I'm back from a brand that sells coding kits through its own web shop. They want a small programmable robot car on two driven wheels, sold ready built, for children from eight. Volume is 20,000 a year.

What it must do:
- Play on desks and floors indoors. Reach at least 0.2 m/s until the battery is flat, and climb a ramp of 1 in 10.
- Turn on the spot between walls 120 mm apart.
- Follow a line of 20 mm black tape.
- Measure the distance to whatever is ahead, and notice obstacles at its front corners.
- React to light, sound and an infrared handset. Show simple faces and coloured light, and beep.

Limits: it must fit a 95 mm cube and weigh less than 150 g. Lessons refer to the electronic parts by name, so children must be able to see them.

Power: one hour of play per charge, and a full charge overnight from a 0.5 A USB port. It must also work while plugged in.

It has to fit what they already have:
- the USB Mini-B cable in their kits
- their Bluetooth app
- the factory's firmware lead, with 2 x 3 contacts at 2.54 mm
- toy-brick pins, 4.8 mm at 8 mm pitch, for decorations on top

Their returns desk had plenty to say. Earlier toys arrived with parts rattling in the box, or came back because somebody had put the battery in backwards. This one should take drops of 0.8 m in its carton with nothing coming loose. A reversed battery must do no harm. A worn battery should be replaceable at home with a small screwdriver.

How it's built and who makes the parts is open.

# The design

**A frame that is also the lesson**

The 150 g limit and the wish to see the electronics settle the frame together. My first thought is a moulded shell. At 90 mm across, 60 mm tall and 1.5 mm thick, its side and top come to about 35 cm³ of ABS, or 37 g. The car weighs about 135 g without it, and a shell would replace little but the 5 g of pillars, so it breaks the limit and hides what the lesson is about. The circuit boards therefore become the frame: two 1.6 mm FR4 decks, 85 mm across and 30 mm apart.

The lower deck carries power, controller, motor bridge, radio and line sensors. The upper deck carries what a child looks at: two 8 x 8 LED blocks, two lamps and an upright ultrasonic module. The gap has to pass the cable between the decks. Its two plugs face each other at the tail and take 9.8 mm each, which leaves 10.4 mm for the wires to bend.

Three brass pillars join the decks. In a 100 g knock the upper deck and its module, 38.5 g, push with 38 N, or 12.6 N per pillar. With both ends held, the moment is 12.6 x 15 = 189 N mm. The weakest section is the end, where the 3.1 mm knurl root surrounds the thread's 2.3 mm mouth. Its modulus is 2.0 mm³, so the stress is about 95 MPa. Half-hard free-cutting brass yields at about 310 MPa, so it carries that and the screw's preload.

**Turning, and keeping the nose down**

A steered axle can't turn on the spot. Two wheels driven at different speeds can, with a third contact under the nose. The axle lies 8.7 mm behind the centre of the deck, so the nose sweeps a radius of 42.5 + 8.7 = 51.2 mm, a circle of 102.4 mm.

The motors are bought N20 gearmotors at 51:1, lying end to end under the lower deck. At 3.7 V they turn at 150 rpm unloaded, and a 34 mm tyre makes that 0.27 m/s. At 3.0 V it falls to about 0.22 m/s.

- The ramp needs 0.135 x 9.81 x 0.1 = 0.13 N.
- Accelerating at 1.8 m/s² needs 0.24 N.
- Together that is 0.37 x 0.017 / 2 = 0.003 N m per wheel. The gearmotor is rated at 0.008 N m and stalls at 0.03 N m.

That surplus is also a hazard. I estimate the mass centre at 14 mm ahead of the axle and 33 mm up, so the caster lifts at about 4 m/s². The motors can exceed that. So the firmware ramps the drive, 0.15 s from rest and 0.3 s for a reversal, which keeps it to 1.8 m/s² at 3.7 V.

For the nose I weigh a swivelling wheel against a ball. The wheel swings round at every reversal and pushes the nose sideways; a ball has no trail. An 11 mm steel ball sits in an acetal cup and runs against four 4 mm balls, with an acetal base closing the cup from above. It carries a third of the weight, 0.43 N. The cup's mouth is 10.2 mm, so the ball can't drop out.

**Holding the motors and wheels**

A bracket moulded in clear ABS covers each gearmotor. Its two pegs in the deck set the axle square, and two tapping screws clamp the motor through small crush ribs. A strip of tape insulates the motor from the tracks above it. The bracket's underside is 10.7 mm off the floor.

The wheel presses onto the D-shaped shaft until the shaft's end meets a step in the bore, which leaves 0.85 mm between hub and bracket. At stall, half the flat carries about 40 N over 1.1 x 7.1 mm, or 5 MPa on average and about 10 MPa at the flat's edge, which is light for ABS that yields at about 40 MPa. The rubber tyre is stretched over a bead on the rim. The lower deck is cut back to clear the wheels, with 1 mm beside each tyre.

**A battery that survives the post**

Two AA nickel cells weigh about 54 g and would bring the car to 169 g. One lithium cell of AA size weighs 20 g and holds 0.8 Ah. It lies crosswise, so a nose-first collision doesn't work against its contact spring.

The holder is ABS, staked to the deck by two studs so that its solder tags carry no load. Its lips leave a 12.7 mm gap for a 14.2 mm cell. The spring has 0.4 mm wire, a 5 mm mean diameter and two working coils: 79,000 x 0.4⁴ / (8 x 5³ x 2) = 1 N/mm. Squeezed by 2.9 mm, it presses with about 3 N. Two ribs beside the plus contact admit only the cell's button. A reversed cell stops at least 0.6 mm short, and no circuit closes.

The charger draws at most 0.5 A from USB, serves the car first and gives the cell up to 0.3 A. It stops at 0.03 A or after 6 h. A resettable fuse and a protection circuit guard the cell.

**Making it and putting it together**

At 20,000 a year, small moulds suit the wheel centres, brackets, caster parts and cell holder. They ask for 0.6° of draft or more on the main walls and rounded inside corners. Tyres are pressed and cured. Pillars are cut from knurled rod, then drilled and tapped. Tags are stamped, eyelets headed and the spring coiled. The decks are etched and routed, so the wheel bays have 1 mm inside corners.

Both decks are soldered first. The charging and protection circuits get a clear varnish, kept off the plugs and the holes for the cell's tags, and the cell holder is staked on. The motors, caster, wheels and cell follow. The firmware goes in before the pillars, because a wide plug fits the 2 x 3 header only then: the nearest pillar stands 1.4 mm from it. A slim plug still fits afterwards. Next come the eight-way flat cable and the upper deck. The ultrasonic module goes on last, since it stands over the two front screws. No cable crosses a moving joint.

To change the cell, the owner pulls off the module, undoes three screws and lifts the upper deck. The deck screws have locking patches, and the surface-mounted plug headers have soldered tabs.

**Against the brief**

- Size: met, 85 x 85 x 82.4 mm.
- Mass: met by estimate, about 135 g.
- Turning between walls: met, 102.4 mm.
- Speed: met by calculation at 3.7 V. On a nearly flat cell the 0.22 m/s is without load, so that end is to be tested; if it falls short, a gearbox with a lower ratio must go in.
- Ramp: met by calculation.
- One hour of play: 0.8 Ah / 0.6 A = 1.3 h in ordinary play, by estimate. With everything lit at full brightness it would be 0.8 / 0.95 = 0.84 h, which misses. So the firmware dims faces and lamps together from 0.3 A to 0.13 A on the 5 V rail. With a step-up efficiency of 90%, that spares the cell 0.17 x 5 / (3.7 x 0.9) = 0.26 A and leaves about 0.7 A, for 0.8 / 0.7 = 1.1 h; the running time and their brightness are to be tested.
- Overnight charge from 0.5 A: met on paper, 0.8 Ah / 0.3 A = 2.7 h plus the slower finish, within the 6 h; to be tested.
- Use while plugged in: missed. The circuit provides for it, but it gets too hot. With a flat cell and the car running, I estimate 60 °C at the holder and about 120 °C inside the charger chip. This needs measuring before release. Lithium cells shouldn't charge above 45 °C, and fingers can reach the chip. A switching charger, which wastes less heat, must replace the linear one, with a thermistor that stops charging at 45 °C; it takes more board area. Its layout on the lower deck is still to be worked out, and the heat with it fitted is to be measured. With everything lit the car also takes 0.7 x 3.7 = 2.6 W, and the port gives at most 5 x 0.5 = 2.5 W, so on a flat cell the firmware must dim further.
- Line following: to be tested. The sensors stand 27.6 mm apart, so they straddle the tape, but they look from 14.3 mm up. If the contrast is too weak there, they must be set lower.
- Distance, corner obstacles, light, sound, handset, faces, lamps and beeps: each has its device or circuit on the decks; ranges to be tested.
- Visible electronics: met, though some parts show only from below. White brackets would hide most of the motors, so they are moulded in clear ABS.
- USB Mini-B and firmware lead: met, with the plug limit above. Bluetooth: a radio module is fitted; the app is to be tested.
- Brick pins: hole size and pitch met. Their grip in a 1.6 mm board is to be tested.
- Reversed battery: met.
- Battery change with a screwdriver: met if its shaft is no thicker than 3 mm, since the lamps stand 2 mm from the front screws' axes. It means lifting a deck.
- Carton drops: to be tested.

Some other weaknesses remain open. There is no tail skid, so a reversal without the ramp rears the car; one must be added. The boards are open to spills, so the charging and protection circuits are varnished. The ultrasonic module is held only by its pins, so in the carton an insert of folded card keeps it on its socket while the decks bear the car's weight. At the front corners the lamps stand 0.9 mm past the deck's rim and the obstacle sensors 0.6 mm, so they can meet a wall before the deck does. Each of these sensors is bedded on epoxy; the lamps have only their leads, and need the same. A sideways knock above about 15 g can push the cell off its contact and restart the car, so a stiffer spring has to be worked out before release.

The model that follows still has the linear charger, and neither the varnish nor the card insert is in it yet. The car can't be released until the switching charger is fitted and its heat measured.

design.py (build123d, millimetres) builds the pieces and their assembly, and ends with product, the parts list, where each made piece names the folder of its shop programs. Its other words: bodies: what moves as one, the first standing still; joins: how the copies of a body hold; joints: a tree, each at 0 in the pose drawn; couples: gears, screws, belts and cables; rolls: how it runs on the floor; cables: drawn only; order: each copy with the way it comes from, and how far; show: about six seconds of the product at work; along: threaded on before the wire is fixed; in_place: wound, tied or threaded where it sits; yearly: how many are made in a year; spec: the ratings, loads, sizes and flows of such a product; drives: what moves each axis; unit: two parts of one bought reducer or screw. Part 1 of 2:

FILE: design.py
"""Two-wheel programmable robot car: two circuit boards on brass pillars, two gearmotors and a ball caster.

The nose points to -y and the robot's own left is +x. A part that is soldered to a deck has its
origin on the deck's face and its z pointing away from the deck.
"""
from math import cos, radians, sin, sqrt, tan

from build123d import *


SIDES = (1, -1)  # left, right
STANDING = (Align.CENTER, Align.CENTER, Align.MIN)
HANGING = (Align.CENTER, Align.CENTER, Align.MAX)
DRAFT = 0.6  # degrees, on all mouldings
SLOPE = tan(radians(DRAFT))
LEAD_IN = 0.3
ROOT = 0.4  # radius in the mouldings' inside corners
RIB_R = 0.3  # crush ribs

# ---- Wheels
TYRE_D, WHEEL_W, WHEEL_X = 34, 6.5, 34
AXLE_Y, AXLE_Z = 8.7, TYRE_D / 2
RIM_D = 28.2
BEAD_D, BEAD_W = 29.8, 2  # rib that keeps the tyre on the rim
TYRE_STRETCH = 0.7  # the bore is moulded this much under the rim; the tread, which grows with it, is drawn unstretched
TYRE_SHOULDER = 0.6
TREADS, TREAD_W, TREAD_DEPTH = 64, 0.6, 0.4
WINDOWS, WINDOW_R0, WINDOW_R1, WINDOW_CORNER, SPOKE_W = 3, 4.3, 11.4, 2.6, 3.2
WHEEL_TURN = 30  # from the tail up to the window that the shaft's flat faces
NOTCH_W, NOTCH_DEPTH = 1, 0.6  # marks the flat's side on the hub
HUB_D, HUB_L = 6, 1.3  # inner hub
HUB_PLAY, HUB_PRESS, HUB_RIBS = 0.04, 0.1, 3  # crush ribs in the bore grip the shaft
HUB_EYE_D = 2.3  # the bore narrows to this at its outer end, and the shaft's end stops on the step
CORING_D, CORING_R, CORING_DEPTH = 2.4, 11.2, 4.5  # in the inner face, where the spokes meet the rim

# ---- Gearmotor, N20 size
MOTOR_W, MOTOR_H, GEARBOX_L, CAN_L, CAP_L, CAN_WALL = 12, 10, 9, 14, 1, 0.4
MOTOR_X = 27.3  # the gearbox's face
SHAFT_D, SHAFT_FLAT, SHAFT_L, SHAFT_ROUND_L, SHAFT_CHAMFER = 3, 2.5, 9.3, 1, 0.2
BUSH_D, BUSH_L, JOURNAL_D = 3.9, 0.6, 1
PLATE_T, MID_PLATE_Z, POST_D, POST_AT = 0.8, -6, 2.4, (4.2, -3.2)
FACE_HOLE_D, FACE_HOLE_PITCH = 1.6, 9
GEAR_CENTRES, IDLER_ANGLE, IDLER_PIN_D = 3.6, 34, 0.7
STAGES = [(15, 32), (14, 33), (13, 35), (10, 38)]  # teeth of pinion and wheel: 51.45 to 1
STAGE_Z = [(-8, -7.3), (-5.1, -4.4), (-4.1, -3.3), (-2.6, -0.9)]  # the faces of each stage's wheel
ARMATURE_D, ARMATURE_Z = 7.6, (-19.5, -11.5)
CAP_BOSS_D, CAP_BOSS_L, MOTOR_TAG_PITCH, MOTOR_TAG_L = 5, 1.2, 7, 1.5
RUNNING_PLAY = 0.06
MOTOR_BACK = GEARBOX_L + CAN_L + CAP_L

# ---- Motor bracket
TAPE_T = 0.2  # stuck on the motor, it insulates it from the tracks that pass over it
BRACKET_L, BRACKET_WALL, BRACKET_PLAY, BRACKET_KNEE = 22.5, 1.2, 0.1, 7.7
EAR_BACK, EAR_Y, EAR_W, EAR_H, BRACKET_SCREW_L = 17, 9.5, 4.8, 7, 8
PEG_D, PEG_HOLE, PEG_L, PEG_BACK, PEG_Y, PEG_LUG_W, PEG_LUG_H = 1.9, 2, 1.5, 5.3, 7.7, 2.8, 2  # two pegs set the axle square to the deck
BRACKET_GRIP = 0.07  # of each crush rib
SIDE_RIB_BACK = (0.4, 20)  # these ribs centre the front plate and the can, and keep the motor in its bracket
ROOF_RIB_PITCH = 5  # through these the screws clamp the motor on the deck
MOTOR_DROP = TAPE_T + MOTOR_H / 2  # from the deck to the shaft
BRACKET_ROOM_W, BRACKET_ROOM_H, BRACKET_FRONT = MOTOR_W + 2 * BRACKET_PLAY, TAPE_T + MOTOR_H + BRACKET_PLAY, BRACKET_PLAY + BRACKET_WALL

# ---- Decks and pillars
BOARD_T, DECK_D = 1.6, 85
LOWER_Z = AXLE_Z + MOTOR_DROP
LOWER_TOP = LOWER_Z + BOARD_T
PILLAR_L, PILLAR_D, PILLAR_ROOT_D, PILLAR_RIBS = 30, 3.3, 3.1, 14
UPPER_Z = LOWER_TOP + PILLAR_L
UPPER_TOP = UPPER_Z + BOARD_T
PILLARS = [(17, -27.5), (-17, -27.5), (0, 29)]
M2, M2_PITCH, M2_CLEAR, M2_TAP_DRILL = 2, 0.4, 2.2, 1.6
PILOT_D = 1.6  # for 2 mm tapping screws
PILLAR_THREAD_L, PILLAR_DRILL_L, PILLAR_MOUTH = 5, 6.5, 0.15
WAIST_X, WAIST_FRONT, WAIST_REAR = 29.7, -11.3, 26.5
WING_R, ROUTER_R = 4, 1
BRICK_D, BRICK_X, BRICK_PITCH = 4.8, 36, 8  # toy-brick pin holes, 4.8 at 8 mm pitch
WAFER_HEAD_D, WAFER_HEAD_H, WAFER_L = 3.4, 0.5, 5
RECESS_D, RECESS_W, RECESS_DEPTH = 2, 0.5, 1.1  # ISO 4757 cross recess No. 0, for a 3 mm bit

# ---- Caster
CASTER_Y, BALL_D, SIDE_BALL_D, SIDE_BALL_R = -34.3, 11, 4, 5.45
SIDE_BALL_Z = BALL_D / 2 + sqrt(((BALL_D + SIDE_BALL_D) / 2) ** 2 - SIDE_BALL_R ** 2)
SIDE_BALL_ANGLES = (0, 90, 180, 270)
CASTER_EAR_ANGLE = 45
CUP_D, CUP_BOTTOM, CUP_TOP, CUP_ROUND, CUP_DRAFT, BALL_PLAY = 16.2, 3, 15.2, 2, 1.3, 0.2
CASTER_SCREW_PITCH, CASTER_EAR_W, CUP_EAR_BOTTOM = 15, 6.2, 6.5
CASTER_PILOT_L, CASTER_SCREW_L = 7.1, 15
POCKET_W, POCKET_R, POCKET_FLOOR = 4.2, 6.85, 8.3
CUP_WINDOW_W, CUP_WINDOW_Z = 2.9, (9.2, 13.4)
BASE_D, BASE_EAR_W, BASE_WALL = 15.8, 5.6, 1.4
PAD_W, PAD_R = 4, (4.9, 6.6)  # thrust pads over the side balls
PAD_RIB_AT, PAD_GRIP = 6.1, 0.12  # ribs on the pads' flanks, proud of the pocket's width at its floor

# ---- Cell and holder: a bay for one 14500 cell (AA size)
CELL_D, CELL_L, CELL_BUTTON_D, CELL_BUTTON_L = 14.2, 49.5, 5, 1
CELL_BARE_D, CELL_SLEEVE = 9, 0.15  # the steel that the sleeve leaves bare at each end
HOLDER_Y, HOLDER_L, HOLDER_W, HOLDER_H, HOLDER_CORNER = -15.8, 57, 17, 14.4, 3.5
HOLDER_END, HOLDER_SIDE, HOLDER_SIDE_H, HOLDER_FLOOR, CELL_Z = 1.5, 1.2, 7.7, 1.3, 9
CRADLE_W, CRADLE_H, CRADLE_PITCH, CRADLES = 1, 6.5, 2.8, 3  # at each end of the window: they carry the cell and tie the lips' walls
STUD_D, STUD_HOLE, STUD_X, STUD_HEAD_D, STUD_HEAD_H = 3, 3.2, 18, 4.6, 1.2  # heat-staked under the deck
LIP_L, LIP_GAP, LIP_H, LIP_CORNER, LIP_DRAFT = 18.4, 12.7, 13.8, 1.3, 3
LIP_WINDOW_L = LIP_L + 0.2
EYELET_RECESS_D, EYELET_RECESS, WIRE_HOLE_D, WIRE_HOLE_AT = 6.4, 0.4, 2.2, (-5.2, 3.6)
EYELET_D, EYELET_BORE, EYELET_ROLL_D, EYELET_ROLL = 2.8, 1.8, 4.6, 0.5
EYELET_FLANGE_D, EYELET_FLANGE, EYELET_RIM, EYELET_CROWN_D = 4.2, 0.8, 0.4, 2.4  # the cell's button rides up its cone
EYELET_HOLE, EYELET_PETALS, EYELET_SPLIT = EYELET_D + 0.2, 6, 0.25
TAG_T, TAG_HEAD_W, TAG_CORNER, TAG_LEG_W, TAG_SLOT = 0.3, 6, 2, 1.2, (1, 1.4)
GUARD_W, GUARD_PITCH, GUARD_H, GUARD_PROUD = 1, 7.6, 12, 0.6  # ribs that lead the button over the plus eyelet's rim, and keep a reversed cell off it
SPRING_D, SPRING_WIRE, SPRING_FREE, SPRING_COILS = 5.4, 0.4, 6, 2  # its end coil is soldered on the minus tag, and the eyelet passes through it
BAY_X = HOLDER_L / 2 - HOLDER_END  # the end walls' inner faces
BAY_W = HOLDER_W - 2 * HOLDER_SIDE
LIP_CATCH_Z = CELL_Z + sqrt(BAY_W ** 2 - LIP_GAP ** 2) / 2
TAG_X = BAY_X - TAG_T / 2
CELL_PLUS_X = -BAY_X + TAG_T + EYELET_FLANGE
CELL_TILT = 15  # degrees, at which its minus end is pushed against the spring
SPRING_L = BAY_X - TAG_T - (CELL_PLUS_X + CELL_L)

# ---- Ranging module, HC-SR04
SONAR_W, SONAR_H, SONAR_T, SONAR_Y, SONAR_Z = 45, 20, 1.2, -22, 72.4
SONAR_HOLE_D, SONAR_HOLE_IN, SONAR_RING_D, SONAR_LAND_D = 1.8, 1.6, 2.4, 1.7
TRANSDUCER_D, TRANSDUCER_L, TRANSDUCER_PITCH, TRANSDUCER_MOUTH, TRANSDUCER_WALL = 15.8, 11.8, 26, 12.8, 0.5
MESH_PITCH, MESH_HOLE = 0.8, 0.55
CRYSTAL_L, CRYSTAL_W, CRYSTAL_H, CRYSTAL_UP = 10.2, 3.6, 3.5, 7.5
SOCKET_Y, SOCKET_H, SONAR_PIN_DOWN, SONAR_PIN_DEPTH = -16, 8.5, 7.6, 5

# ---- Parts on the decks
PITCH, POST, LEAD, TAIL = 2.54, 0.64, 0.5, 1  # header pitch, square post, round lead, lead past the deck
MATRIX_W, MATRIX_H, MATRIX_Y, MATRIX_FACE, DOT_D, DOT_PITCH, MATRIX_ROWS_APART = 19.9, 6.1, 8, 0.2, 1.9, 2.5, 15
LAMP_D, LAMP_L, LAMP_FLANGE_D, LAMP_FLANGE, LAMP_X, LAMP_Y, LAMP_UP, LAMP_BACK = 9.6, 13, 10.6, 1.4, 23.8, -21.3, 6.2, 0.9
OPTO_L, OPTO_W, OPTO_H, OPTO_EYE_D, OPTO_EYE_PITCH, OPTO_CHAMFER = 9, 5.1, 7.9, 3, 4.4, 0.8
OPTO_RIB_W, OPTO_RIB_H, OPTO_PANEL, OPTO_PANEL_Z = 1.2, 0.45, (6, 3.4), 5  # on one broad side
LINE_X, LINE_Y = 13.8, -34.7
OBSTACLE_X, OBSTACLE_Y, OBSTACLE_SPLAY, OBSTACLE_BACK = 22.6, -25.9, 30, 0.9
TRIMMER_L, TRIMMER_W, TRIMMER_H, TRIMMER_ROTOR_D = 7, 6.6, 4.8, 3.2  # 3362P
XH_WAYS, XH_PITCH, XH_W, XH_H, XH_WALL, XH_FLOOR, XH_MATED, XH_Y = 8, 2.5, 5.75, 7, 0.8, 1.8, 9.8, 23.4  # JST XH
XH_L = (XH_WAYS - 1) * XH_PITCH + 4.9
RIBBON_WIRE, RIBBON_PITCH, MOTOR_WIRE = 1.7, 1.8, 0.9
MOTOR_HEADER_L, MOTOR_HEADER_W, MOTOR_HEADER_X, MOTOR_HEADER_Y, MOTOR_PLUG_OUT = 7.4, 7.5, 10.3, -18, 2.5
TAB_L, TAB_OUT, TAB_UP, TAB_T, FOOT_L = 3, 1.2, 3, 0.3, 4  # hold-down tabs and contact feet of the surface-mount headers
USB_W, USB_L, USB_H, USB_SHELL, USB_ANGLE = 7.7, 9.2, 4, 0.4, 22.5  # USB Mini-B receptacle
BUTTON_W, BUTTON_L, BUTTON_H, BUTTON_ANGLE = 6.7, 5, 7, 25
SWITCH_L, SWITCH_W, SWITCH_H, SWITCH_ANGLE = 8.6, 4.4, 4.6, 41  # under the tail
LEG_W, BUTTON_FRAME_T, SWITCH_FRAME_T = 1, 0.3, 0.4  # the frames' legs take the finger's force
BUZZER_D, BUZZER_H = 9, 5.5
RADIO_L, RADIO_W, RADIO_T, RADIO_PAD_PITCH = 27, 13, 0.8, 1.5  # HM-10 outline
EYE_D, EYE_H = 5, 7.5
RECEIVER_W, RECEIVER_T, RECEIVER_H = 5, 4.2, 2.4
FILLET_D, FILLET_H = 1.2, 0.8


def row(count, pitch, y=0):
    return [((i - (count - 1) / 2) * pitch, y) for i in range(count)]


def polar(r, angle):
    return r * cos(radians(angle)), r * sin(radians(angle))


def above(z, x, y, turn=0):
    return Location((x, y, z), (0, 0, turn))


def below(z, x, y, turn=0):
    return above(z, x, y, turn) * Rot(0, 180, 0)


def at_tail(depth, angle):
    """Place and turn of a part that looks out over the tail's rim, at an angle from the tail toward the left."""
    return *polar(DECK_D / 2 - depth, 90 - angle), -angle


# Lead patterns, in each part's own coordinates
ISP_PINS = row(3, PITCH, -PITCH / 2) + row(3, PITCH, PITCH / 2)  # 1, 3, 5 and 2, 4, 6
TAG_PINS = row(2, 2 * TAG_X)
XH_PINS = row(XH_WAYS, XH_PITCH)
UPPER_XH_PINS = row(XH_WAYS, XH_PITCH, -XH_W / 2)
UPPER_XH_TABS = row(2, XH_L + TAB_OUT, (XH_W - TAB_L) / 2)
RIBBON_CORES = ["GND", "OBST_R", "CLK", "DIN", "SONAR", "RGB", "OBST_L", "+5V"]  # from right to left
MOTOR_HEADER_PINS = row(2, XH_PITCH, (FOOT_L - MOTOR_HEADER_W) / 2 - TAB_OUT)
MOTOR_HEADER_TABS = row(2, MOTOR_HEADER_L + TAB_OUT, (MOTOR_HEADER_W - TAB_L) / 2)
OPTO_PINS = row(4, 2.2)
OBSTACLE_PINS = row(4, 1.6, OBSTACLE_BACK)
TRIMMER_PINS = [(-PITCH, -PITCH / 2), (0, PITCH / 2), (PITCH, -PITCH / 2)]
EYE_PINS = row(2, PITCH)
BUZZER_PINS = row(2, 4)
SWITCH_PINS, SWITCH_LEGS = row(3, 2), row(2, SWITCH_L - SWITCH_FRAME_T)  # SK-12D07
BUTTON_PINS, BUTTON_LEGS = row(2, 4.5), row(2, BUTTON_W + BUTTON_FRAME_T, -BUTTON_L / 2)  # PTS645, angled
RECEIVER_PINS = row(3, 1.5, -RECEIVER_T / 2)
USB_LEGS = [(x, y) for y in (-2.8, 2) for x, _ in row(2, USB_W - USB_SHELL)]
SOCKET_PINS, SONAR_PINS = row(4, PITCH), row(4, PITCH, -SONAR_PIN_DOWN)
SONAR_CORNERS = [(s * (SONAR_W / 2 - SONAR_HOLE_IN), k * (SONAR_H / 2 - SONAR_HOLE_IN)) for s in SIDES for k in (-1, 1)]
LAMP_PINS = row(4, 1.5)
MATRIX_PINS = row(8, DOT_PITCH, -MATRIX_ROWS_APART / 2) + row(8, DOT_PITCH, MATRIX_ROWS_APART / 2)[::-1]

# Places on the lower deck
HOLDER_AT = above(LOWER_TOP, 0, HOLDER_Y)
ISP_AT = above(LOWER_TOP, -10.1, -28)
LOWER_XH_AT = above(LOWER_TOP, 0, XH_Y)
EYE_AT = above(LOWER_TOP, -33.4, -16.3, 90)
BUZZER_AT = above(LOWER_TOP, 24.8, -1.9)
RADIO_AT = above(LOWER_TOP, -22, 7.4)
USB_AT = above(LOWER_TOP, *at_tail(USB_L / 2, USB_ANGLE))
BUTTON_AT = above(LOWER_TOP, *at_tail(5, -BUTTON_ANGLE))
RECEIVER_AT = above(LOWER_TOP, -3, 38)
SWITCH_AT = below(LOWER_Z, *at_tail(6.3, -SWITCH_ANGLE))  # its knob ends at the rim
LINE_AT = [below(LOWER_Z, s * LINE_X, LINE_Y, -90) for s in SIDES]
LINE_TRIMMER_AT = below(LOWER_Z, 10.7, -26.8, 180)
MOTOR_HEADER_AT = [below(LOWER_Z, s * MOTOR_HEADER_X, MOTOR_HEADER_Y) for s in SIDES]
BRACKET_SCREWS = [(s * (MOTOR_X - EAR_BACK), AXLE_Y + k * EAR_Y) for s in SIDES for k in (-1, 1)]
BRACKET_PEGS = [(s * (MOTOR_X - PEG_BACK), AXLE_Y + k * PEG_Y) for s in SIDES for k in (-1, 1)]
HOLDER_STUDS = row(2, 2 * STUD_X, HOLDER_Y)
CASTER_SCREWS = row(2, CASTER_SCREW_PITCH, CASTER_Y)
# Places on the upper deck
SOCKET_AT = above(UPPER_TOP, 0, SOCKET_Y)
MATRIX_AT = [above(UPPER_TOP, s * 4 * DOT_PITCH, MATRIX_Y) for s in SIDES]
LAMP_AT = [above(UPPER_TOP, s * LAMP_X, LAMP_Y) for s in SIDES]
OBSTACLE_AT = [below(UPPER_Z, s * OBSTACLE_X, OBSTACLE_Y, s * OBSTACLE_SPLAY) for s in SIDES]
OBSTACLE_TRIMMER_AT = below(UPPER_Z, 0, -35.8)
UPPER_XH_AT = below(UPPER_Z, 0, XH_Y)
BRICK_HOLES = [(s * BRICK_X, k * BRICK_PITCH / 2) for s in SIDES for k in (-1, 1)]


def spots(place, pins):
    """Where a part's leads meet its deck."""
    return [tuple((place * Pos(x, y)).position)[:2] for x, y in pins]


LEAD_HOLE, POST_HOLE, TAG_HOLE, BUTTON_LEG_HOLE, SWITCH_LEG_HOLE = 0.8, 1, 1.4, 1.3, 1.5
LOWER_LEADS = [(HOLDER_AT, TAG_PINS, TAG_HOLE), (ISP_AT, ISP_PINS, POST_HOLE), (LOWER_XH_AT, XH_PINS, POST_HOLE),
               (EYE_AT, EYE_PINS, LEAD_HOLE), (BUZZER_AT, BUZZER_PINS, LEAD_HOLE), (USB_AT, USB_LEGS, POST_HOLE),
               (BUTTON_AT, BUTTON_PINS, POST_HOLE), (BUTTON_AT, BUTTON_LEGS, BUTTON_LEG_HOLE),
               (SWITCH_AT, SWITCH_PINS, LEAD_HOLE), (SWITCH_AT, SWITCH_LEGS, SWITCH_LEG_HOLE),
               (LINE_TRIMMER_AT, TRIMMER_PINS, LEAD_HOLE), *[(at, OPTO_PINS, LEAD_HOLE) for at in LINE_AT]]
UPPER_LEADS = [(SOCKET_AT, SOCKET_PINS, POST_HOLE), (OBSTACLE_TRIMMER_AT, TRIMMER_PINS, LEAD_HOLE),
               *[(at, MATRIX_PINS, LEAD_HOLE) for at in MATRIX_AT], *[(at, LAMP_PINS, LEAD_HOLE) for at in LAMP_AT],
               *[(at, OBSTACLE_PINS, LEAD_HOLE) for at in OBSTACLE_AT]]


# ======== Frame
def make_lower_deck():
    with BuildPart() as deck:
        with BuildSketch() as outline:
            Circle(DECK_D / 2)
            with Locations(*[(s * (WAIST_X + DECK_D / 4), (WAIST_FRONT + WAIST_REAR) / 2) for s in SIDES]):
                Rectangle(DECK_D / 2, WAIST_REAR - WAIST_FRONT, mode=Mode.SUBTRACT)  # wheel bays
            fillet([v for v in outline.vertices() if abs(v.Y - WAIST_FRONT) < 0.01 and abs(v.X) > WAIST_X + 1], WING_R)
            fillet([v for v in outline.vertices() if abs(abs(v.X) - WAIST_X) < 0.01 or abs(v.Y - WAIST_REAR) < 0.01], ROUTER_R)
        extrude(amount=BOARD_T)
        with Locations(*PILLARS, *BRACKET_SCREWS, *CASTER_SCREWS):
            Hole(M2_CLEAR / 2)
        with Locations(*BRACKET_PEGS):
            Hole(PEG_HOLE / 2)
        with Locations(*HOLDER_STUDS):
            Hole(STUD_HOLE / 2)
        for place, pins, d in LOWER_LEADS:
            with Locations(*spots(place, pins)):
                Hole(d / 2)
    return deck.part


def make_upper_deck():
    with BuildPart() as deck:
        Cylinder(DECK_D / 2, BOARD_T, align=STANDING)
        with Locations(*PILLARS):
            Hole(M2_CLEAR / 2)
        with Locations(*BRICK_HOLES):
            Hole(BRICK_D / 2)
        for place, pins, d in UPPER_LEADS:
            with Locations(*spots(place, pins)):
                Hole(d / 2)
    return deck.part


def pillar_section():
    """Straight-knurled rod."""
    mean, wave, corners = (PILLAR_D + PILLAR_ROOT_D) / 4, (PILLAR_D - PILLAR_ROOT_D) / 4, 8 * PILLAR_RIBS
    return [polar(mean + wave * cos(radians(a * PILLAR_RIBS)), a) for a in (i * 360 / corners for i in range(corners))]


def make_pillar():
    point = M2_TAP_DRILL / 2 / tan(radians(59))
    with BuildPart() as pillar:
        with BuildSketch():
            Polygon(*pillar_section(), align=None)
        extrude(amount=PILLAR_L / 2, both=True)
        with BuildSketch(Plane.XZ):  # a tapped hole in each end
            for s in SIDES:
                profile = [(0, 0), (M2 / 2 + PILLAR_MOUTH, 0), (M2 / 2, PILLAR_MOUTH), (M2 / 2, PILLAR_THREAD_L),
                           (M2_TAP_DRILL / 2, PILLAR_THREAD_L), (M2_TAP_DRILL / 2, PILLAR_DRILL_L), (0, PILLAR_DRILL_L + point)]
                Polygon(*[(r, s * (PILLAR_L / 2 - depth)) for r, depth in profile], align=None)
        revolve(axis=Axis.Z, mode=Mode.SUBTRACT)
    return pillar.part


# ======== Wheels: z is the axle, pointing outward
def d_section(d, flat):
    """The motor shaft's D, its flat toward +x."""
    with BuildSketch() as section:
        Circle(d / 2)
        with Locations((flat - d / 2, 0)):
            Rectangle(d, d, align=(Align.MIN, Align.CENTER), mode=Mode.SUBTRACT)
    return section.sketch


def wheel_window(grow):
    """The kidney between two spokes, centred on +x."""
    with BuildSketch() as window:
        Circle(WINDOW_R1 + grow)
        Circle(WINDOW_R0 - grow, mode=Mode.SUBTRACT)
        half = 180 / WINDOWS
        apex = (SPOKE_W / 2 - grow) / sin(radians(half))
        far = [(apex + x, y) for x, y in (polar(RIM_D, -half), polar(RIM_D, half))]
        Polygon((apex, 0), *far, align=None, mode=Mode.INTERSECT)
        fillet([v for v in window.vertices() if abs(v.Y) > 0.1], WINDOW_CORNER + grow)
    return window.sketch


def make_wheel_centre():
    half, stop = WHEEL_W / 2, MOTOR_X + SHAFT_L - WHEEL_X
    with BuildPart() as wheel:
        with BuildSketch(Plane.XZ) as section:
            edge = [(BEAD_D / 2, 0), (BEAD_D / 2 - LEAD_IN, BEAD_W / 2), (RIM_D / 2, BEAD_W / 2), (RIM_D / 2 - (half - BEAD_W / 2) * SLOPE, half)]
            Polygon((0, -half - HUB_L), (HUB_D / 2 - LEAD_IN, -half - HUB_L), (HUB_D / 2, -half), *[(r, -z) for r, z in edge[:0:-1]], *edge, (0, half), align=None)
            fillet([v for v in section.vertices() if min(abs(v.X - RIM_D / 2), abs(v.X - HUB_D / 2)) < 0.001], ROOT)
        revolve(axis=Axis.Z)
        for k in range(WINDOWS):
            turn = Rot(0, 0, k * 360 / WINDOWS)
            loft([turn * Pos(0, 0, half) * wheel_window(0), turn * Pos(0, 0, -half) * wheel_window(WHEEL_W * SLOPE)], ruled=True, mode=Mode.SUBTRACT)
        with Locations((0, 0, -half)), PolarLocations(CORING_R, WINDOWS, 180 / WINDOWS):
            Cone(CORING_D / 2, CORING_D / 2 - 2 * CORING_DEPTH * SLOPE, CORING_DEPTH, align=STANDING, mode=Mode.SUBTRACT)
        # The bore takes the N20 gearmotor's 3 mm D shaft: the flat carries the torque, the ribs keep the wheel on, and the seat stops it 0.85 off the bracket
        with BuildPart(mode=Mode.SUBTRACT):
            with BuildSketch(Plane.XZ):
                bore, eye = (SHAFT_D + HUB_PLAY) / 2, HUB_EYE_D / 2
                Polygon((0, -WHEEL_W), (bore, -WHEEL_W), (bore, stop - SHAFT_CHAMFER), (bore - SHAFT_CHAMFER, stop), (eye, stop), (eye, WHEEL_W), (0, WHEEL_W), align=None)
            revolve(axis=Axis.Z)
            split(bisect_by=Plane.YZ.offset(SHAFT_FLAT + HUB_PLAY - bore), keep=Keep.BOTTOM)
        chamfer(wheel.faces().sort_by(Axis.Z)[0].inner_wires()[0].edges(), LEAD_IN)
        with Locations((0, 0, -half + HUB_L)), PolarLocations((SHAFT_D - HUB_PRESS) / 2 + RIB_R, HUB_RIBS, 180 / HUB_RIBS):
            Cone(RIB_R / 2, RIB_R, HUB_L, align=HANGING)
            Cylinder(RIB_R, half + stop - HUB_L, align=STANDING)
        with Locations((0, 0, half)):
            Box(WINDOW_R0 + 1, NOTCH_W, NOTCH_DEPTH, align=(Align.MIN, Align.CENTER, Align.MAX), mode=Mode.SUBTRACT)
    return wheel.part


def make_tyre():
    half, bore, groove = WHEEL_W / 2, (RIM_D - TYRE_STRETCH) / 2, (BEAD_D - TYRE_STRETCH) / 2
    with BuildPart() as tyre:
        with BuildSketch(Plane.XZ) as section:
            inside = [(groove, 0), (groove - LEAD_IN, BEAD_W / 2), (bore, BEAD_W / 2), (bore, half)]
            Polygon(*inside, (TYRE_D / 2, half), (TYRE_D / 2, -half), *[(r, -z) for r, z in inside[:0:-1]], align=None)
            fillet(section.vertices().group_by(Axis.X)[-1], TYRE_SHOULDER)
            fillet(section.vertices().group_by(Axis.X)[0].sort_by(Axis.Y)[1:3], ROOT)
        revolve(axis=Axis.Z)
        with PolarLocations(TYRE_D / 2, TREADS, 180 / TREADS):
            Box(2 * TREAD_DEPTH, TREAD_W, WHEEL_W + 1, mode=Mode.SUBTRACT)
    return tyre.part


# ======== Motor bracket: z points away from the deck, x = 0 at the gearbox's face
def make_motor_bracket():
    room_w, room_h, front = BRACKET_ROOM_W, BRACKET_ROOM_H, BRACKET_FRONT
    mouth = BRACKET_PLAY + room_h * SLOPE + LEAD_IN
    with BuildPart() as bracket:
        with BuildSketch():
            with Locations(((front - BRACKET_L) / 2, 0)):
                Rectangle(BRACKET_L + front, room_w + 2 * BRACKET_WALL)
        extrude(amount=room_h + BRACKET_WALL, taper=DRAFT)
        fillet(bracket.edges().group_by(Axis.Z)[-1].filter_by(Axis.X), BRACKET_WALL)
        with BuildSketch():
            with Locations((-EAR_BACK, 0)):
                SlotCenterToCenter(2 * EAR_Y, EAR_W, rotation=90)
        extrude(amount=EAR_H, taper=DRAFT)
        with BuildSketch():
            with Locations((-PEG_BACK, 0)):
                SlotCenterToCenter(2 * PEG_Y, PEG_LUG_W, rotation=90)
        extrude(amount=PEG_LUG_H, taper=DRAFT)
        # The square room of the gearbox takes the torque; its shoulder stops the motor when the wheel is pressed on
        with BuildSketch(Plane.XY.offset(room_h)):
            with Locations((-GEARBOX_L / 2, 0)):
                Rectangle(GEARBOX_L + 2 * BRACKET_PLAY, room_w)
        extrude(amount=-room_h, taper=-DRAFT, mode=Mode.SUBTRACT)
        fillet(bracket.edges(Select.LAST).group_by(Axis.Z)[-1].filter_by(Axis.X), ROOT)
        with BuildSketch():  # lead-in round the mouth
            with Locations((mouth, 0)):
                Rectangle(MOTOR_BACK + 2 * mouth, MOTOR_W + 2 * mouth, align=(Align.MAX, Align.CENTER))
        extrude(amount=1, taper=20, mode=Mode.SUBTRACT)
        with BuildSketch(Plane.YZ.offset(-GEARBOX_L)) as saddle:
            seat = sqrt((room_w / 2) ** 2 - (MOTOR_H / 2) ** 2)
            side = [(room_w / 2 + room_h * SLOPE, 0), (room_w / 2 + (room_h - BRACKET_KNEE) * SLOPE, BRACKET_KNEE), (seat + 1, room_h)]
            Polygon(*side, *[(-y, z) for y, z in side[::-1]], align=None)
            fillet([v for v in saddle.vertices() if v.Y > 0.1], 4 * ROOT)
        extrude(amount=GEARBOX_L - BRACKET_L, mode=Mode.SUBTRACT)
        with BuildSketch(Plane.YZ):  # slot for the output bush
            slot = BUSH_D / 2 + BRACKET_PLAY
            with Locations((0, MOTOR_DROP)):
                Circle(slot)
            Polygon((-slot - LEAD_IN, 0), (slot + LEAD_IN, 0), (slot, MOTOR_DROP), (-slot, MOTOR_DROP), align=None)
        extrude(amount=front, mode=Mode.SUBTRACT)
        with Locations(*[((BRACKET_PLAY - BRACKET_L) / 2, s * ROOF_RIB_PITCH / 2, TAPE_T + MOTOR_H - BRACKET_GRIP + RIB_R) for s in SIDES]):
            Cylinder(RIB_R, BRACKET_L + BRACKET_PLAY, rotation=(0, 90, 0))
        with Locations(*[(-back, s * (MOTOR_W / 2 - BRACKET_GRIP + RIB_R), MOTOR_DROP / 2) for back in SIDE_RIB_BACK for s in SIDES]):
            Cone(RIB_R / 4, RIB_R, MOTOR_DROP / 3, align=HANGING)
            Cylinder(RIB_R, room_h - MOTOR_DROP / 2, align=STANDING)
        with Locations(*[below(0, -EAR_BACK, s * EAR_Y) for s in SIDES]):
            CounterSinkHole(PILOT_D / 2, PILOT_D / 2 + LEAD_IN, EAR_H, 90)
        with Locations(*[(-PEG_BACK, s * PEG_Y) for s in SIDES]):
            Cylinder(PEG_D / 2, PEG_L, align=HANGING)
        chamfer(bracket.edges().group_by(Axis.Z)[0], LEAD_IN)
    return bracket.part


def make_motor_tape():
    with BuildPart() as tape:
        Box(MOTOR_BACK, MOTOR_W, TAPE_T, align=(Align.MAX, Align.CENTER, Align.MIN))
    return tape.part


# ======== Caster: z = 0 is the floor; the side balls lie on x and y, the ears on the diagonal
CASTER_EARS = [polar(s * CASTER_SCREW_PITCH / 2, CASTER_EAR_ANGLE) for s in SIDES]


def make_caster_cup():
    seat, high = BALL_D / 2 + BALL_PLAY, CUP_TOP - CUP_BOTTOM
    with BuildPart() as cup:
        with BuildSketch(Plane.XY.offset(CUP_TOP)):
            SlotCenterToCenter(CASTER_SCREW_PITCH, CASTER_EAR_W, rotation=CASTER_EAR_ANGLE)
        extrude(amount=CUP_EAR_BOTTOM - CUP_TOP, taper=DRAFT)
        fillet(cup.edges().group_by(Axis.Z)[0], 1)
        with BuildSketch(Plane.XZ) as wall:
            Polygon((0, CUP_BOTTOM), (CUP_D / 2 - high * tan(radians(CUP_DRAFT)), CUP_BOTTOM), (CUP_D / 2, CUP_TOP), (0, CUP_TOP), align=None)
            fillet(wall.vertices().group_by(Axis.Y)[0].sort_by(Axis.X)[-1], CUP_ROUND)
        revolve(axis=Axis.Z)
        # The seat narrows to a mouth that is smaller than the ball
        with Locations((0, 0, BALL_D / 2)):
            Sphere(seat, arc_size2=0, align=HANGING, mode=Mode.SUBTRACT)
            Cone(seat, seat + (CUP_TOP - BALL_D / 2) * SLOPE, CUP_TOP - BALL_D / 2, align=STANDING, mode=Mode.SUBTRACT)
        for angle in SIDE_BALL_ANGLES:
            with BuildSketch(Plane.XY.offset(POCKET_FLOOR).rotated((0, 0, angle))):
                Rectangle(POCKET_R, POCKET_W, align=(Align.MIN, Align.CENTER))
            extrude(amount=CUP_TOP - POCKET_FLOOR, taper=-DRAFT, mode=Mode.SUBTRACT)
            with Locations(Rot(0, 0, angle) * Pos(CUP_D / 2, 0, CUP_WINDOW_Z[0])):
                Box(CUP_D / 4, CUP_WINDOW_W, CUP_WINDOW_Z[1] - CUP_WINDOW_Z[0], align=STANDING, mode=Mode.SUBTRACT)
        with Locations(*[(x, y, CUP_TOP) for x, y in CASTER_EARS]):
            CounterSinkHole(PILOT_D / 2, PILOT_D / 2 + LEAD_IN, CASTER_PILOT_L, 90)
    return cup.part


def make_caster_base():
    high, pad_h = LOWER_Z - CUP_TOP, CUP_TOP - SIDE_BALL_Z - SIDE_BALL_D / 2
    with BuildPart() as base:
        with BuildSketch(Plane.XY.offset(CUP_TOP)):
            Circle(BASE_D / 2)
        extrude(amount=high, taper=DRAFT)
        with BuildSketch(Plane.XY.offset(CUP_TOP + BASE_WALL)):  # cored from the deck's side
            Circle(BASE_D / 2 - BASE_WALL)
        extrude(amount=high - BASE_WALL, taper=-DRAFT, mode=Mode.SUBTRACT)
        fillet(base.edges(Select.LAST).group_by(Axis.Z)[0], ROOT)
        with BuildSketch(Plane.XY.offset(CUP_TOP)):
            with Locations(*CASTER_EARS):
                Circle(BASE_EAR_W / 2)
        extrude(amount=high, taper=DRAFT)
        with Locations(*[(x, y, LOWER_Z) for x, y in CASTER_EARS]):
            Hole(M2_CLEAR / 2)
        with BuildSketch(Plane.XY.offset(CUP_TOP)):  # the pads enter the cup's pockets, which centres and clocks the base
            with PolarLocations(sum(PAD_R) / 2, len(SIDE_BALL_ANGLES), SIDE_BALL_ANGLES[0]):
                Rectangle(PAD_R[1] - PAD_R[0], PAD_W)
        extrude(amount=-pad_h, taper=3)
        for angle in SIDE_BALL_ANGLES:  # the ribs keep the caster shut until it is screwed on
            with Locations(*[Rot(0, 0, angle) * Pos(PAD_RIB_AT, s * (POCKET_W / 2 + PAD_GRIP - RIB_R), CUP_TOP - pad_h / 2) for s in SIDES]):
                Cylinder(RIB_R, pad_h / 2, align=STANDING)
                Cone(RIB_R / 2, RIB_R, pad_h / 4, align=HANGING)
    return base.part


# ======== Cell holder: the cell lies along x
def holder_body():
    with BuildPart() as holder:
        with BuildSketch(Plane.YZ) as end:
            Trapezoid(HOLDER_W, HOLDER_H, 90 - DRAFT, align=(Align.CENTER, Align.MIN))
            fillet(end.vertices().group_by(Axis.Y)[-1], HOLDER_CORNER)
        extrude(amount=HOLDER_L / 2, both=True)
        with BuildSketch(Plane.XZ):  # low side walls between the ends
            with Locations((0, HOLDER_SIDE_H)):
                Trapezoid(2 * BAY_X + 2 * (HOLDER_H - HOLDER_SIDE_H) * SLOPE, HOLDER_H - HOLDER_SIDE_H, 90 - DRAFT, rotation=180, align=(Align.CENTER, Align.MAX))
        extrude(amount=HOLDER_W, both=True, mode=Mode.SUBTRACT)
        with BuildSketch(Plane.XY.offset(HOLDER_SIDE_H)):
            Rectangle(2 * BAY_X, BAY_W)
        extrude(amount=HOLDER_FLOOR - HOLDER_SIDE_H, taper=DRAFT, mode=Mode.SUBTRACT)
        fillet(holder.edges().filter_by_position(Axis.Z, HOLDER_FLOOR - 0.01, HOLDER_FLOOR + 0.01).filter_by(Axis.X), ROOT)
        with BuildPart():
            with BuildSketch(Plane.XY.offset(HOLDER_FLOOR)):
                with Locations(*[(s * (LIP_WINDOW_L / 2 + CRADLE_W + k * CRADLE_PITCH), 0) for s in SIDES for k in range(CRADLES)]):
                    Rectangle(CRADLE_W, BAY_W + HOLDER_SIDE)
            extrude(amount=CRADLE_H - HOLDER_FLOOR, taper=DRAFT)
            with Locations((0, 0, CELL_Z + (BAY_W - CELL_D) / 2)):
                Cylinder(BAY_W / 2, HOLDER_L, rotation=(0, 90, 0), mode=Mode.SUBTRACT)
        with BuildPart():  # they reach round the cell, and spring apart as it is pressed in
            outer = HOLDER_W / 2 - CELL_Z * SLOPE
            with BuildSketch(Plane.YZ):
                with Locations((0, CELL_Z)):
                    Circle(outer)
                Trapezoid(HOLDER_W, CELL_Z, 90 - DRAFT, align=(Align.CENTER, Align.MIN))
                with Locations((0, CELL_Z)):
                    Circle(BAY_W / 2, mode=Mode.SUBTRACT)
                mouth = [(LIP_GAP / 2, CELL_Z), (LIP_GAP / 2, LIP_CATCH_Z), (LIP_GAP / 2 + LEAD_IN, LIP_H), (HOLDER_W, LIP_H), (HOLDER_W, 2 * LIP_H)]
                Polygon(*mouth, *[(-y, z) for y, z in mouth[::-1]], align=None, mode=Mode.SUBTRACT)
            extrude(amount=LIP_L / 2, both=True)
            with BuildSketch(Plane.XZ) as flank:
                with Locations((0, HOLDER_SIDE_H)):
                    Trapezoid(LIP_L, LIP_H - HOLDER_SIDE_H, 90 - LIP_DRAFT, align=(Align.CENTER, Align.MIN))
                fillet(flank.vertices().group_by(Axis.Y)[-1], LIP_CORNER)
            extrude(amount=HOLDER_W, both=True, mode=Mode.INTERSECT)
        with BuildSketch(Plane.XY.offset(CELL_Z)):  # window under the lips, for the mould's core
            Rectangle(LIP_WINDOW_L, BAY_W)
        extrude(amount=-CELL_Z, taper=-DRAFT, mode=Mode.SUBTRACT)
        with BuildPart() as guards:  # only the cell's button passes between them
            face, back = CELL_PLUS_X + GUARD_PROUD, -BAY_X - HOLDER_END / 2
            with BuildSketch(Plane.XY.offset(GUARD_H)):
                with Locations(*[((face + back) / 2, s * GUARD_PITCH / 2) for s in SIDES]):
                    Rectangle(face - back, GUARD_W)
            extrude(amount=HOLDER_FLOOR - GUARD_H, taper=-DRAFT)
            chamfer(guards.edges().group_by(Axis.Z)[-1].group_by(Axis.X)[-1], 1)
        for s in SIDES:
            with Locations(Plane((s * HOLDER_L / 2, 0, CELL_Z), z_dir=(s, 0, 0))):
                CounterBoreHole(EYELET_HOLE / 2, EYELET_RECESS_D / 2, EYELET_RECESS, HOLDER_END + 0.5)
            with Locations(Plane((s * HOLDER_L / 2, *WIRE_HOLE_AT), z_dir=(s, 0, 0))):
                Hole(WIRE_HOLE_D / 2, HOLDER_END + 0.5)
            with Locations((s * (BAY_X - TAG_SLOT[0] / 2), 0, 0)):  # slot for the tag's leg
                Box(*TAG_SLOT, CELL_Z, align=STANDING, mode=Mode.SUBTRACT)
    return holder.part


def make_cell_holder():
    """As staked: the studs' ends are melted into heads, which draw it onto the deck, so that its tags carry no load."""
    with BuildPart() as holder:
        add(holder_body())
        with Locations(*row(2, 2 * STUD_X)):
            Cone(STUD_D / 2 - BOARD_T * SLOPE, STUD_D / 2, BOARD_T, align=HANGING)
            with Locations((0, 0, -BOARD_T)):
                Cylinder(STUD_HEAD_D / 2, STUD_HEAD_H, align=HANGING)
        fillet(holder.edges().group_by(Axis.Z)[0], STUD_HEAD_H / 2)
    return holder.part


TAG_LEG_L = CELL_Z + BOARD_T + TAIL


def make_contact_tag():
    with BuildPart() as tag:
        with BuildSketch() as blank:
            RectangleRounded(TAG_HEAD_W, TAG_HEAD_W, TAG_CORNER)
            Rectangle(TAG_LEG_W, TAG_LEG_L, align=(Align.CENTER, Align.MAX))
            fillet([v for v in blank.vertices() if abs(abs(v.X) - TAG_LEG_W / 2) < 0.01], LEAD_IN)
            Circle(EYELET_HOLE / 2, mode=Mode.SUBTRACT)
        extrude(amount=TAG_T)
    return tag.part


EYELET_GRIP = TAG_T + HOLDER_END - EYELET_RECESS
EYELET_HEAD = [(EYELET_CROWN_D / 2, -EYELET_FLANGE), (EYELET_FLANGE_D / 2, -EYELET_RIM), (EYELET_FLANGE_D / 2, 0), (EYELET_D / 2, 0)]


def make_eyelet():
    """As set: the flange lies under z = 0 and clamps the tag, and the far end is rolled over on the holder's wall."""
    with BuildPart() as eyelet:
        with BuildSketch(Plane.XZ) as section:
            top = EYELET_GRIP + EYELET_ROLL
            Polygon((EYELET_BORE / 2, -EYELET_FLANGE), *EYELET_HEAD, (EYELET_D / 2, EYELET_GRIP), (EYELET_ROLL_D / 2, EYELET_GRIP),
                    (EYELET_ROLL_D / 2, top), (EYELET_BORE / 2, top), align=None)
            fillet(section.vertices().group_by(Axis.Y)[-1].sort_by(Axis.X)[0], 0.8)
            fillet(section.vertices().group_by(Axis.Y)[-1].sort_by(Axis.X)[-1], 0.4)
        revolve(axis=Axis.Z)
        with Locations((0, 0, EYELET_GRIP + 0.1)):  # the star punch splits the rim into petals
            with PolarLocations(EYELET_ROLL_D / 2, EYELET_PETALS):
                Box(EYELET_ROLL_D - EYELET_BORE, EYELET_SPLIT, EYELET_ROLL, align=STANDING, mode=Mode.SUBTRACT)
    return eyelet.part


def make_cell_spring():  # at the minus end
    with BuildPart() as spring:
        Cylinder(SPRING_D / 2, SPRING_L, align=STANDING)
        Hole(SPRING_D / 2 - SPRING_WIRE)
    return spring.part


# ======== Cell, bought: z runs from the plus button to the bottom
def make_cell():
    """The can in its shrink sleeve, whose rims turn in over the ends."""
    with BuildPart() as cell:
        with Locations((0, 0, CELL_BUTTON_L)):
            Cylinder(CELL_D / 2, CELL_L - CELL_BUTTON_L + CELL_SLEEVE, align=STANDING)
        fillet(cell.edges().filter_by(GeomType.CIRCLE), 0.9)
        with Locations(below(CELL_BUTTON_L, 0, 0), above(CELL_L + CELL_SLEEVE, 0, 0)):
            Hole(CELL_BARE_D / 2, CELL_SLEEVE)
        Cylinder(CELL_BUTTON_D / 2, CELL_BUTTON_L + CELL_SLEEVE, align=STANDING)
        fillet(cell.edges().group_by(Axis.Z)[0], 0.3)
    return cell.part


# ======== Gearmotor, bought: z is the output shaft, z = 0 the gearbox's face
IDLER_AT = polar(GEAR_CENTRES, IDLER_ANGLE)


def can_section(inset=0.0):
    with BuildSketch() as section:
        Circle(MOTOR_W / 2 - inset)
        Rectangle(MOTOR_W, MOTOR_H - 2 * inset, mode=Mode.INTERSECT)
    return section.sketch


def make_motor_can():
    with BuildPart() as can:
        extrude(Pos(0, 0, -GEARBOX_L) * can_section(), amount=-CAN_L)
        extrude(Pos(0, 0, -GEARBOX_L - 1) * can_section(CAN_WALL), amount=-CAN_L, mode=Mode.SUBTRACT)
        Hole((JOURNAL_D + RUNNING_PLAY) / 2, MOTOR_BACK)
    return can.part


def make_motor_magnet():
    with BuildPart() as magnet:
        with BuildSketch(Plane.XY.offset(ARMATURE_Z[0])):
            Circle(MOTOR_W / 2 - CAN_WALL)
            Circle(ARMATURE_D / 2 + 0.2, mode=Mode.SUBTRACT)
            Polygon((0, 0), polar(MOTOR_W, -50), polar(MOTOR_W, 50), align=None, mode=Mode.INTERSECT)
        extrude(amount=ARMATURE_Z[1] - ARMATURE_Z[0])
    return magnet.part


def make_motor_cap():
    with BuildPart() as cap:
        extrude(Pos(0, 0, -MOTOR_BACK) * can_section(), amount=CAP_L)
        with Locations((0, 0, -MOTOR_BACK)):
            Cylinder(CAP_BOSS_D / 2, CAP_BOSS_L, align=HANGING)
            Cylinder((JOURNAL_D + RUNNING_PLAY) / 2, 2 * CAP_L, mode=Mode.SUBTRACT)
    return cap.part


def make_motor_tag():
    with BuildPart() as tag:
        with Locations((MOTOR_TAG_PITCH / 2, 0, -MOTOR_BACK)):
            Box(0.3, 1.5, MOTOR_TAG_L, align=HANGING)
    return tag.part


def make_gearbox_frame():
    with BuildPart() as frame:
        for z in (-PLATE_T, MID_PLATE_Z, -GEARBOX_L):
            with BuildSketch(Plane.XY.offset(z)):
                RectangleRounded(MOTOR_W, MOTOR_H, 0.5)
            extrude(amount=PLATE_T)
        Cylinder(BUSH_D / 2, BUSH_L, align=STANDING)
        with Locations(POST_AT, (-POST_AT[0], -POST_AT[1])):
            Cylinder(POST_D / 2, GEARBOX_L, align=HANGING)
        Hole((JOURNAL_D + RUNNING_PLAY) / 2)
        Cylinder((SHAFT_D + RUNNING_PLAY) / 2, 2 * PLATE_T, mode=Mode.SUBTRACT)
        with Locations((*IDLER_AT, MID_PLATE_Z)):  # the first idler's pinion passes the middle plate
            Cylinder(1.4, PLATE_T, align=STANDING, mode=Mode.SUBTRACT)
        with Locations(IDLER_AT):
            Cylinder(IDLER_PIN_D / 2, GEARBOX_L, align=HANGING)
        with Locations(*row(2, FACE_HOLE_PITCH)):
            Cylinder(FACE_HOLE_D / 2, PLATE_T, align=HANGING, mode=Mode.SUBTRACT)
    return frame.part


def gear(stage, wheel, z, turn=0):
    """The outline of a stage's pinion or wheel; at the mesh a pinion's tooth stands in a wheel's gap."""
    teeth, module = STAGES[stage][wheel], 2 * GEAR_CENTRES / sum(STAGES[stage])
    toward = IDLER_ANGLE + 180 * ((stage + wheel) % 2) + turn
    flanks = [(-0.3, -1.1), (-0.08, 0.8), (0.08, 0.8), (0.3, -1.1)]  # in pitches and modules
    with BuildSketch(Plane.XY.offset(z)) as outline:
        Polygon(*[polar((teeth / 2 + up) * module, toward + (i + wheel / 2 + along) * 360 / teeth) for i in range(teeth) for along, up in flanks], align=None)
    return outline.sketch


def make_motor_rotor():
    with BuildPart() as rotor:
        with Locations((0, 0, MID_PLATE_Z - 0.1)):
            Cylinder(JOURNAL_D / 2, MOTOR_BACK + MID_PLATE_Z + 0.6, align=HANGING)
        with BuildSketch(Plane.XY.offset(ARMATURE_Z[0])):  # three poles
            Circle(ARMATURE_D / 2)
            with PolarLocations(ARMATURE_D / 2, 3):
                Rectangle(ARMATURE_D * 0.6, 0.9, mode=Mode.SUBTRACT)
        extrude(amount=ARMATURE_Z[1] - ARMATURE_Z[0])
        with Locations((0, 0, sum(ARMATURE_Z) / 2)):  # the windings' heads
            with PolarLocations(1.8, 3, 60):
                Box(2, 2.4, ARMATURE_Z[1] - ARMATURE_Z[0] + 2)
        with Locations((0, 0, -GEARBOX_L - CAN_L + 0.1)):  # commutator
            Cylinder(1, 2, align=STANDING)
        extrude(gear(0, 0, STAGE_Z[0][0] - 0.1), amount=1.1)
    return rotor.part

def idler(stage, bore):
    """The wheel of one stage and the pinion of the next, in one piece."""
    with BuildPart() as cluster:
        extrude(gear(stage, 1, STAGE_Z[stage][0]), amount=STAGE_Z[stage][1] - STAGE_Z[stage][0])
        extrude(gear(stage + 1, 0, STAGE_Z[stage][1]), amount=STAGE_Z[stage + 1][1] - STAGE_Z[stage][1])
        Cylinder((bore + RUNNING_PLAY) / 2, GEARBOX_L, align=HANGING, mode=Mode.SUBTRACT)
    return cluster.part


def make_first_idler():
    return idler(0, IDLER_PIN_D)


def make_second_idler():
    return idler(1, JOURNAL_D)


def make_third_idler():
    return idler(2, IDLER_PIN_D)


def make_output_shaft():
    with BuildPart() as shaft:
        extrude(Pos(0, 0, SHAFT_ROUND_L) * d_section(SHAFT_D, SHAFT_FLAT), amount=SHAFT_L - SHAFT_ROUND_L)
        chamfer(shaft.edges().group_by(Axis.Z)[-1], SHAFT_CHAMFER)
        with Locations((0, 0, SHAFT_ROUND_L)):
            Cylinder(SHAFT_D / 2, SHAFT_ROUND_L - STAGE_Z[3][1], align=HANGING)
        extrude(gear(3, 1, STAGE_Z[3][0], -WHEEL_TURN), amount=STAGE_Z[3][1] - STAGE_Z[3][0])
        Cylinder(JOURNAL_D / 2, -MID_PLATE_Z, align=HANGING)
    return shaft.part


# ======== Ranging module, bought: z = 0 is the board's front, z points forward and y up
def make_sonar_board():
    with BuildPart() as board:
        Box(SONAR_W, SONAR_H, SONAR_T, align=HANGING)
        with Locations(*SONAR_CORNERS):
            Hole(SONAR_RING_D / 2)
        with Locations(*SONAR_PINS):
            Hole(POST_HOLE / 2)
    return board.part


def make_sonar_ring():
    """The plating of a corner hole."""
    with BuildPart() as ring:
        Cylinder(SONAR_RING_D / 2, SONAR_T, align=HANGING)
        Hole(SONAR_HOLE_D / 2)
    return ring.part


def make_sonar_joint():
    with BuildPart() as joint:
        Cone(SONAR_LAND_D / 2, POST_HOLE / 2, FILLET_H, align=STANDING)
        Box(POST, POST, FILLET_H, align=STANDING, mode=Mode.SUBTRACT)
    return joint.part


def make_transducer_can():
    with BuildPart() as can:
        Cylinder(TRANSDUCER_D / 2, TRANSDUCER_L, align=STANDING)
        fillet(can.edges().group_by(Axis.Z)[-1], 0.5)
        Cylinder(TRANSDUCER_D / 2 + 0.3, 0.4, align=STANDING)
        with Locations((0, 0, 1)):
            Cylinder(TRANSDUCER_D / 2 - TRANSDUCER_WALL, TRANSDUCER_L - 1 - TRANSDUCER_WALL, align=STANDING, mode=Mode.SUBTRACT)
            Cylinder(TRANSDUCER_MOUTH / 2, TRANSDUCER_L, align=STANDING, mode=Mode.SUBTRACT)
    return can.part


def make_transducer_mesh():
    """The black liner and the mesh across its mouth."""
    front = TRANSDUCER_L - TRANSDUCER_WALL
    with BuildPart() as mesh:
        with Locations((0, 0, 1)):
            Cylinder(TRANSDUCER_D / 2 - TRANSDUCER_WALL, front - 1, align=STANDING)
        with Locations((0, 0, 2)):
            Cylinder(TRANSDUCER_MOUTH / 2, front - 2.2, align=STANDING, mode=Mode.SUBTRACT)
        grid = [(x, y) for x, _ in row(15, MESH_PITCH) for y, _ in row(15, MESH_PITCH) if sqrt(x * x + y * y) < TRANSDUCER_MOUTH / 2 - MESH_HOLE]
        with Locations(*[(x, y, front) for x, y in grid]):
            Box(MESH_HOLE, MESH_HOLE, 1, mode=Mode.SUBTRACT)
    return mesh.part


def make_transducer_cone():
    with BuildPart() as cone:
        with BuildSketch(Plane.XZ):  # support, piezo disc, rod and cone
            Polygon((0, 2), (2.5, 2), (2.5, 4.5), (4.2, 4.5), (4.2, 5.1), (0.6, 5.1), (0.6, 5.8), (3.5, 7.6), (3.4, 7.8), (0, 6), align=None)
        revolve(axis=Axis.Z)
    return cone.part


def make_crystal():
    with BuildPart() as crystal:
        with BuildSketch():
            SlotOverall(CRYSTAL_L, CRYSTAL_W)
        extrude(amount=CRYSTAL_H)
        fillet(crystal.edges().group_by(Axis.Z)[-1], 0.4)
        with BuildSketch():
            SlotOverall(CRYSTAL_L + 1, CRYSTAL_W + 1)
        extrude(amount=0.7)
    return crystal.part


def make_sonar_chip():  # on the board's back
    with BuildPart() as chip:
        Box(8.7, 3.9, 1.6, align=STANDING)
        chamfer(chip.edges().group_by(Axis.Z)[-1], 0.2)
        with GridLocations(1.27, 0, 7, 1):
            Box(0.4, 6, 0.5, align=STANDING)
    return chip.part


def make_sonar_strip():
    with BuildPart() as strip:
        with Locations((0, -SONAR_PIN_DOWN, -SONAR_T)):
            with GridLocations(PITCH, 0, 4, 1):
                Box(PITCH, PITCH, 2.5, align=HANGING)
                Box(POST, POST, 2.5, align=HANGING, mode=Mode.SUBTRACT)
    return strip.part


def make_sonar_pin():  # bent down into the socket
    back, down = SOCKET_Y - SONAR_Y, SONAR_Z - SONAR_PIN_DOWN - (UPPER_TOP + SOCKET_H - SONAR_PIN_DEPTH)
    with BuildPart() as pin:
        with BuildSketch(Plane.YZ):
            with BuildLine():
                FilletPolyline((0, TAIL), (0, -back), (-down, -back), radius=0.8)
            trace(line_width=POST)
        extrude(amount=POST / 2, both=True)
    return pin.part


def make_sonar_socket():
    with BuildPart() as socket:
        Box(4 * PITCH + 0.4, PITCH, SOCKET_H, align=STANDING)
        with Locations(*[(x, y, SOCKET_H) for x, y in SOCKET_PINS]):
            Box(POST - 0.04, POST - 0.04, SONAR_PIN_DEPTH + 1, align=HANGING, mode=Mode.SUBTRACT)
            Cone(POST / 2, 0.9, 0.5, align=HANGING, mode=Mode.SUBTRACT)
    return socket.part


def make_socket_tail():
    with BuildPart() as tail:
        Box(POST, POST, BOARD_T + TAIL, align=HANGING)
    return tail.part


# ======== Parts on the decks, bought
def make_lead():
    """The soldered end of a round lead."""
    with BuildPart() as lead:
        Cylinder(LEAD / 2, BOARD_T + TAIL, align=HANGING)
    return lead.part


def make_solder_fillet():
    with BuildPart() as joint:
        Cone(FILLET_D / 2, LEAD / 2 + 0.1, FILLET_H, align=STANDING)
        Hole(LEAD / 2)
    return joint.part


def leads(pins):
    """The sections of a part's round leads."""
    with BuildSketch() as ends:
        with Locations(*pins):
            Circle(LEAD / 2)
    return ends.sketch


def make_matrix_case():
    with BuildPart() as case:
        Box(MATRIX_W, MATRIX_W, MATRIX_H - MATRIX_FACE, align=STANDING)
        with Locations((0, 0, MATRIX_H - MATRIX_FACE)):
            Box(MATRIX_W - 0.8, MATRIX_W - 0.8, 0.5, align=HANGING, mode=Mode.SUBTRACT)
        extrude(leads(MATRIX_PINS), amount=-BOARD_T - TAIL)
    return case.part


def make_matrix_face():
    with BuildPart() as face:
        with BuildSketch(Plane.XY.offset(MATRIX_H)):
            Rectangle(MATRIX_W, MATRIX_W)
            with GridLocations(DOT_PITCH, DOT_PITCH, 8, 8):
                Circle(DOT_D / 2, mode=Mode.SUBTRACT)
        extrude(amount=-MATRIX_FACE)
    return face.part


def make_matrix_dots():
    with BuildPart() as dots:
        with Locations((0, 0, MATRIX_H - MATRIX_FACE)):
            Box(MATRIX_W - 0.8, MATRIX_W - 0.8, 0.5, align=HANGING)
            with GridLocations(DOT_PITCH, DOT_PITCH, 8, 8):
                Cylinder(DOT_D / 2, MATRIX_FACE, align=STANDING)
    return dots.part


def make_lamp():
    """It lies ahead of its holes and looks along -y."""
    with BuildPart() as lamp:
        with BuildSketch(Plane.XY.offset(LAMP_UP)) as section:
            Polygon((0, -LAMP_BACK), (0, -LAMP_BACK - LAMP_L), (LAMP_D / 2, -LAMP_BACK - LAMP_L), (LAMP_D / 2, -LAMP_BACK - LAMP_FLANGE),
                    (LAMP_FLANGE_D / 2, -LAMP_BACK - LAMP_FLANGE), (LAMP_FLANGE_D / 2, -LAMP_BACK), align=None)
            fillet(section.vertices().group_by(Axis.Y)[0].sort_by(Axis.X)[-1], LAMP_D / 2 - 0.1)
        revolve(axis=Axis((0, 0, LAMP_UP), (0, 1, 0)))
        with Locations(*[(x, -LAMP_BACK, LAMP_UP) for x, _ in LAMP_PINS]):
            Box(LEAD, 5, LEAD, align=(Align.CENTER, Align.MAX, Align.CENTER), mode=Mode.SUBTRACT)
    return lamp.part


def make_lamp_lead():
    with BuildPart() as lead:
        with BuildSketch(Plane.YZ):
            with BuildLine():
                FilletPolyline((-LAMP_BACK - 5, LAMP_UP), (0, LAMP_UP), (0, -BOARD_T - TAIL), radius=0.6)
            trace(line_width=LEAD)
        extrude(amount=LEAD / 2, both=True)
    return lead.part


def opto_body():
    """Emitter and phototransistor side by side in one housing; it looks along +z."""
    with BuildPart() as body:
        with BuildSketch(Plane.XZ.offset(OPTO_W / 2)) as side:
            Rectangle(OPTO_L, OPTO_H, align=(Align.CENTER, Align.MIN))
            chamfer(side.vertices().group_by(Axis.Y)[0], OPTO_CHAMFER)
        extrude(amount=-OPTO_W - OPTO_RIB_H)
        with Locations((0, OPTO_W / 2, 0)):  # leaves a rib along each edge
            Box(OPTO_L - 2 * OPTO_RIB_W, OPTO_RIB_H, OPTO_H, align=(Align.CENTER, Align.MIN, Align.MIN), mode=Mode.SUBTRACT)
        with Locations((0, OPTO_W / 2, OPTO_PANEL_Z)):  # sunk panel
            Box(OPTO_PANEL[0], OPTO_RIB_H, OPTO_PANEL[1], mode=Mode.SUBTRACT)
        with Locations(*[(x, 0, OPTO_H) for x, _ in row(2, OPTO_EYE_PITCH)]):
            Cylinder(OPTO_EYE_D / 2 + 0.2, 1.6, align=HANGING, mode=Mode.SUBTRACT)
        with Locations(*[(x, 0, OPTO_H - 1.7) for x, _ in row(2, OPTO_EYE_PITCH)]):
            Sphere(OPTO_EYE_D / 2)
    return body.part


def make_line_sensor():
    return opto_body()


def make_obstacle_sensor():
    """The same housing on its plain side, looking along -y."""
    with BuildPart() as sensor:
        add(Pos(0, 0, OPTO_W / 2) * Rot(90, 0, 0) * opto_body())
    return sensor.part
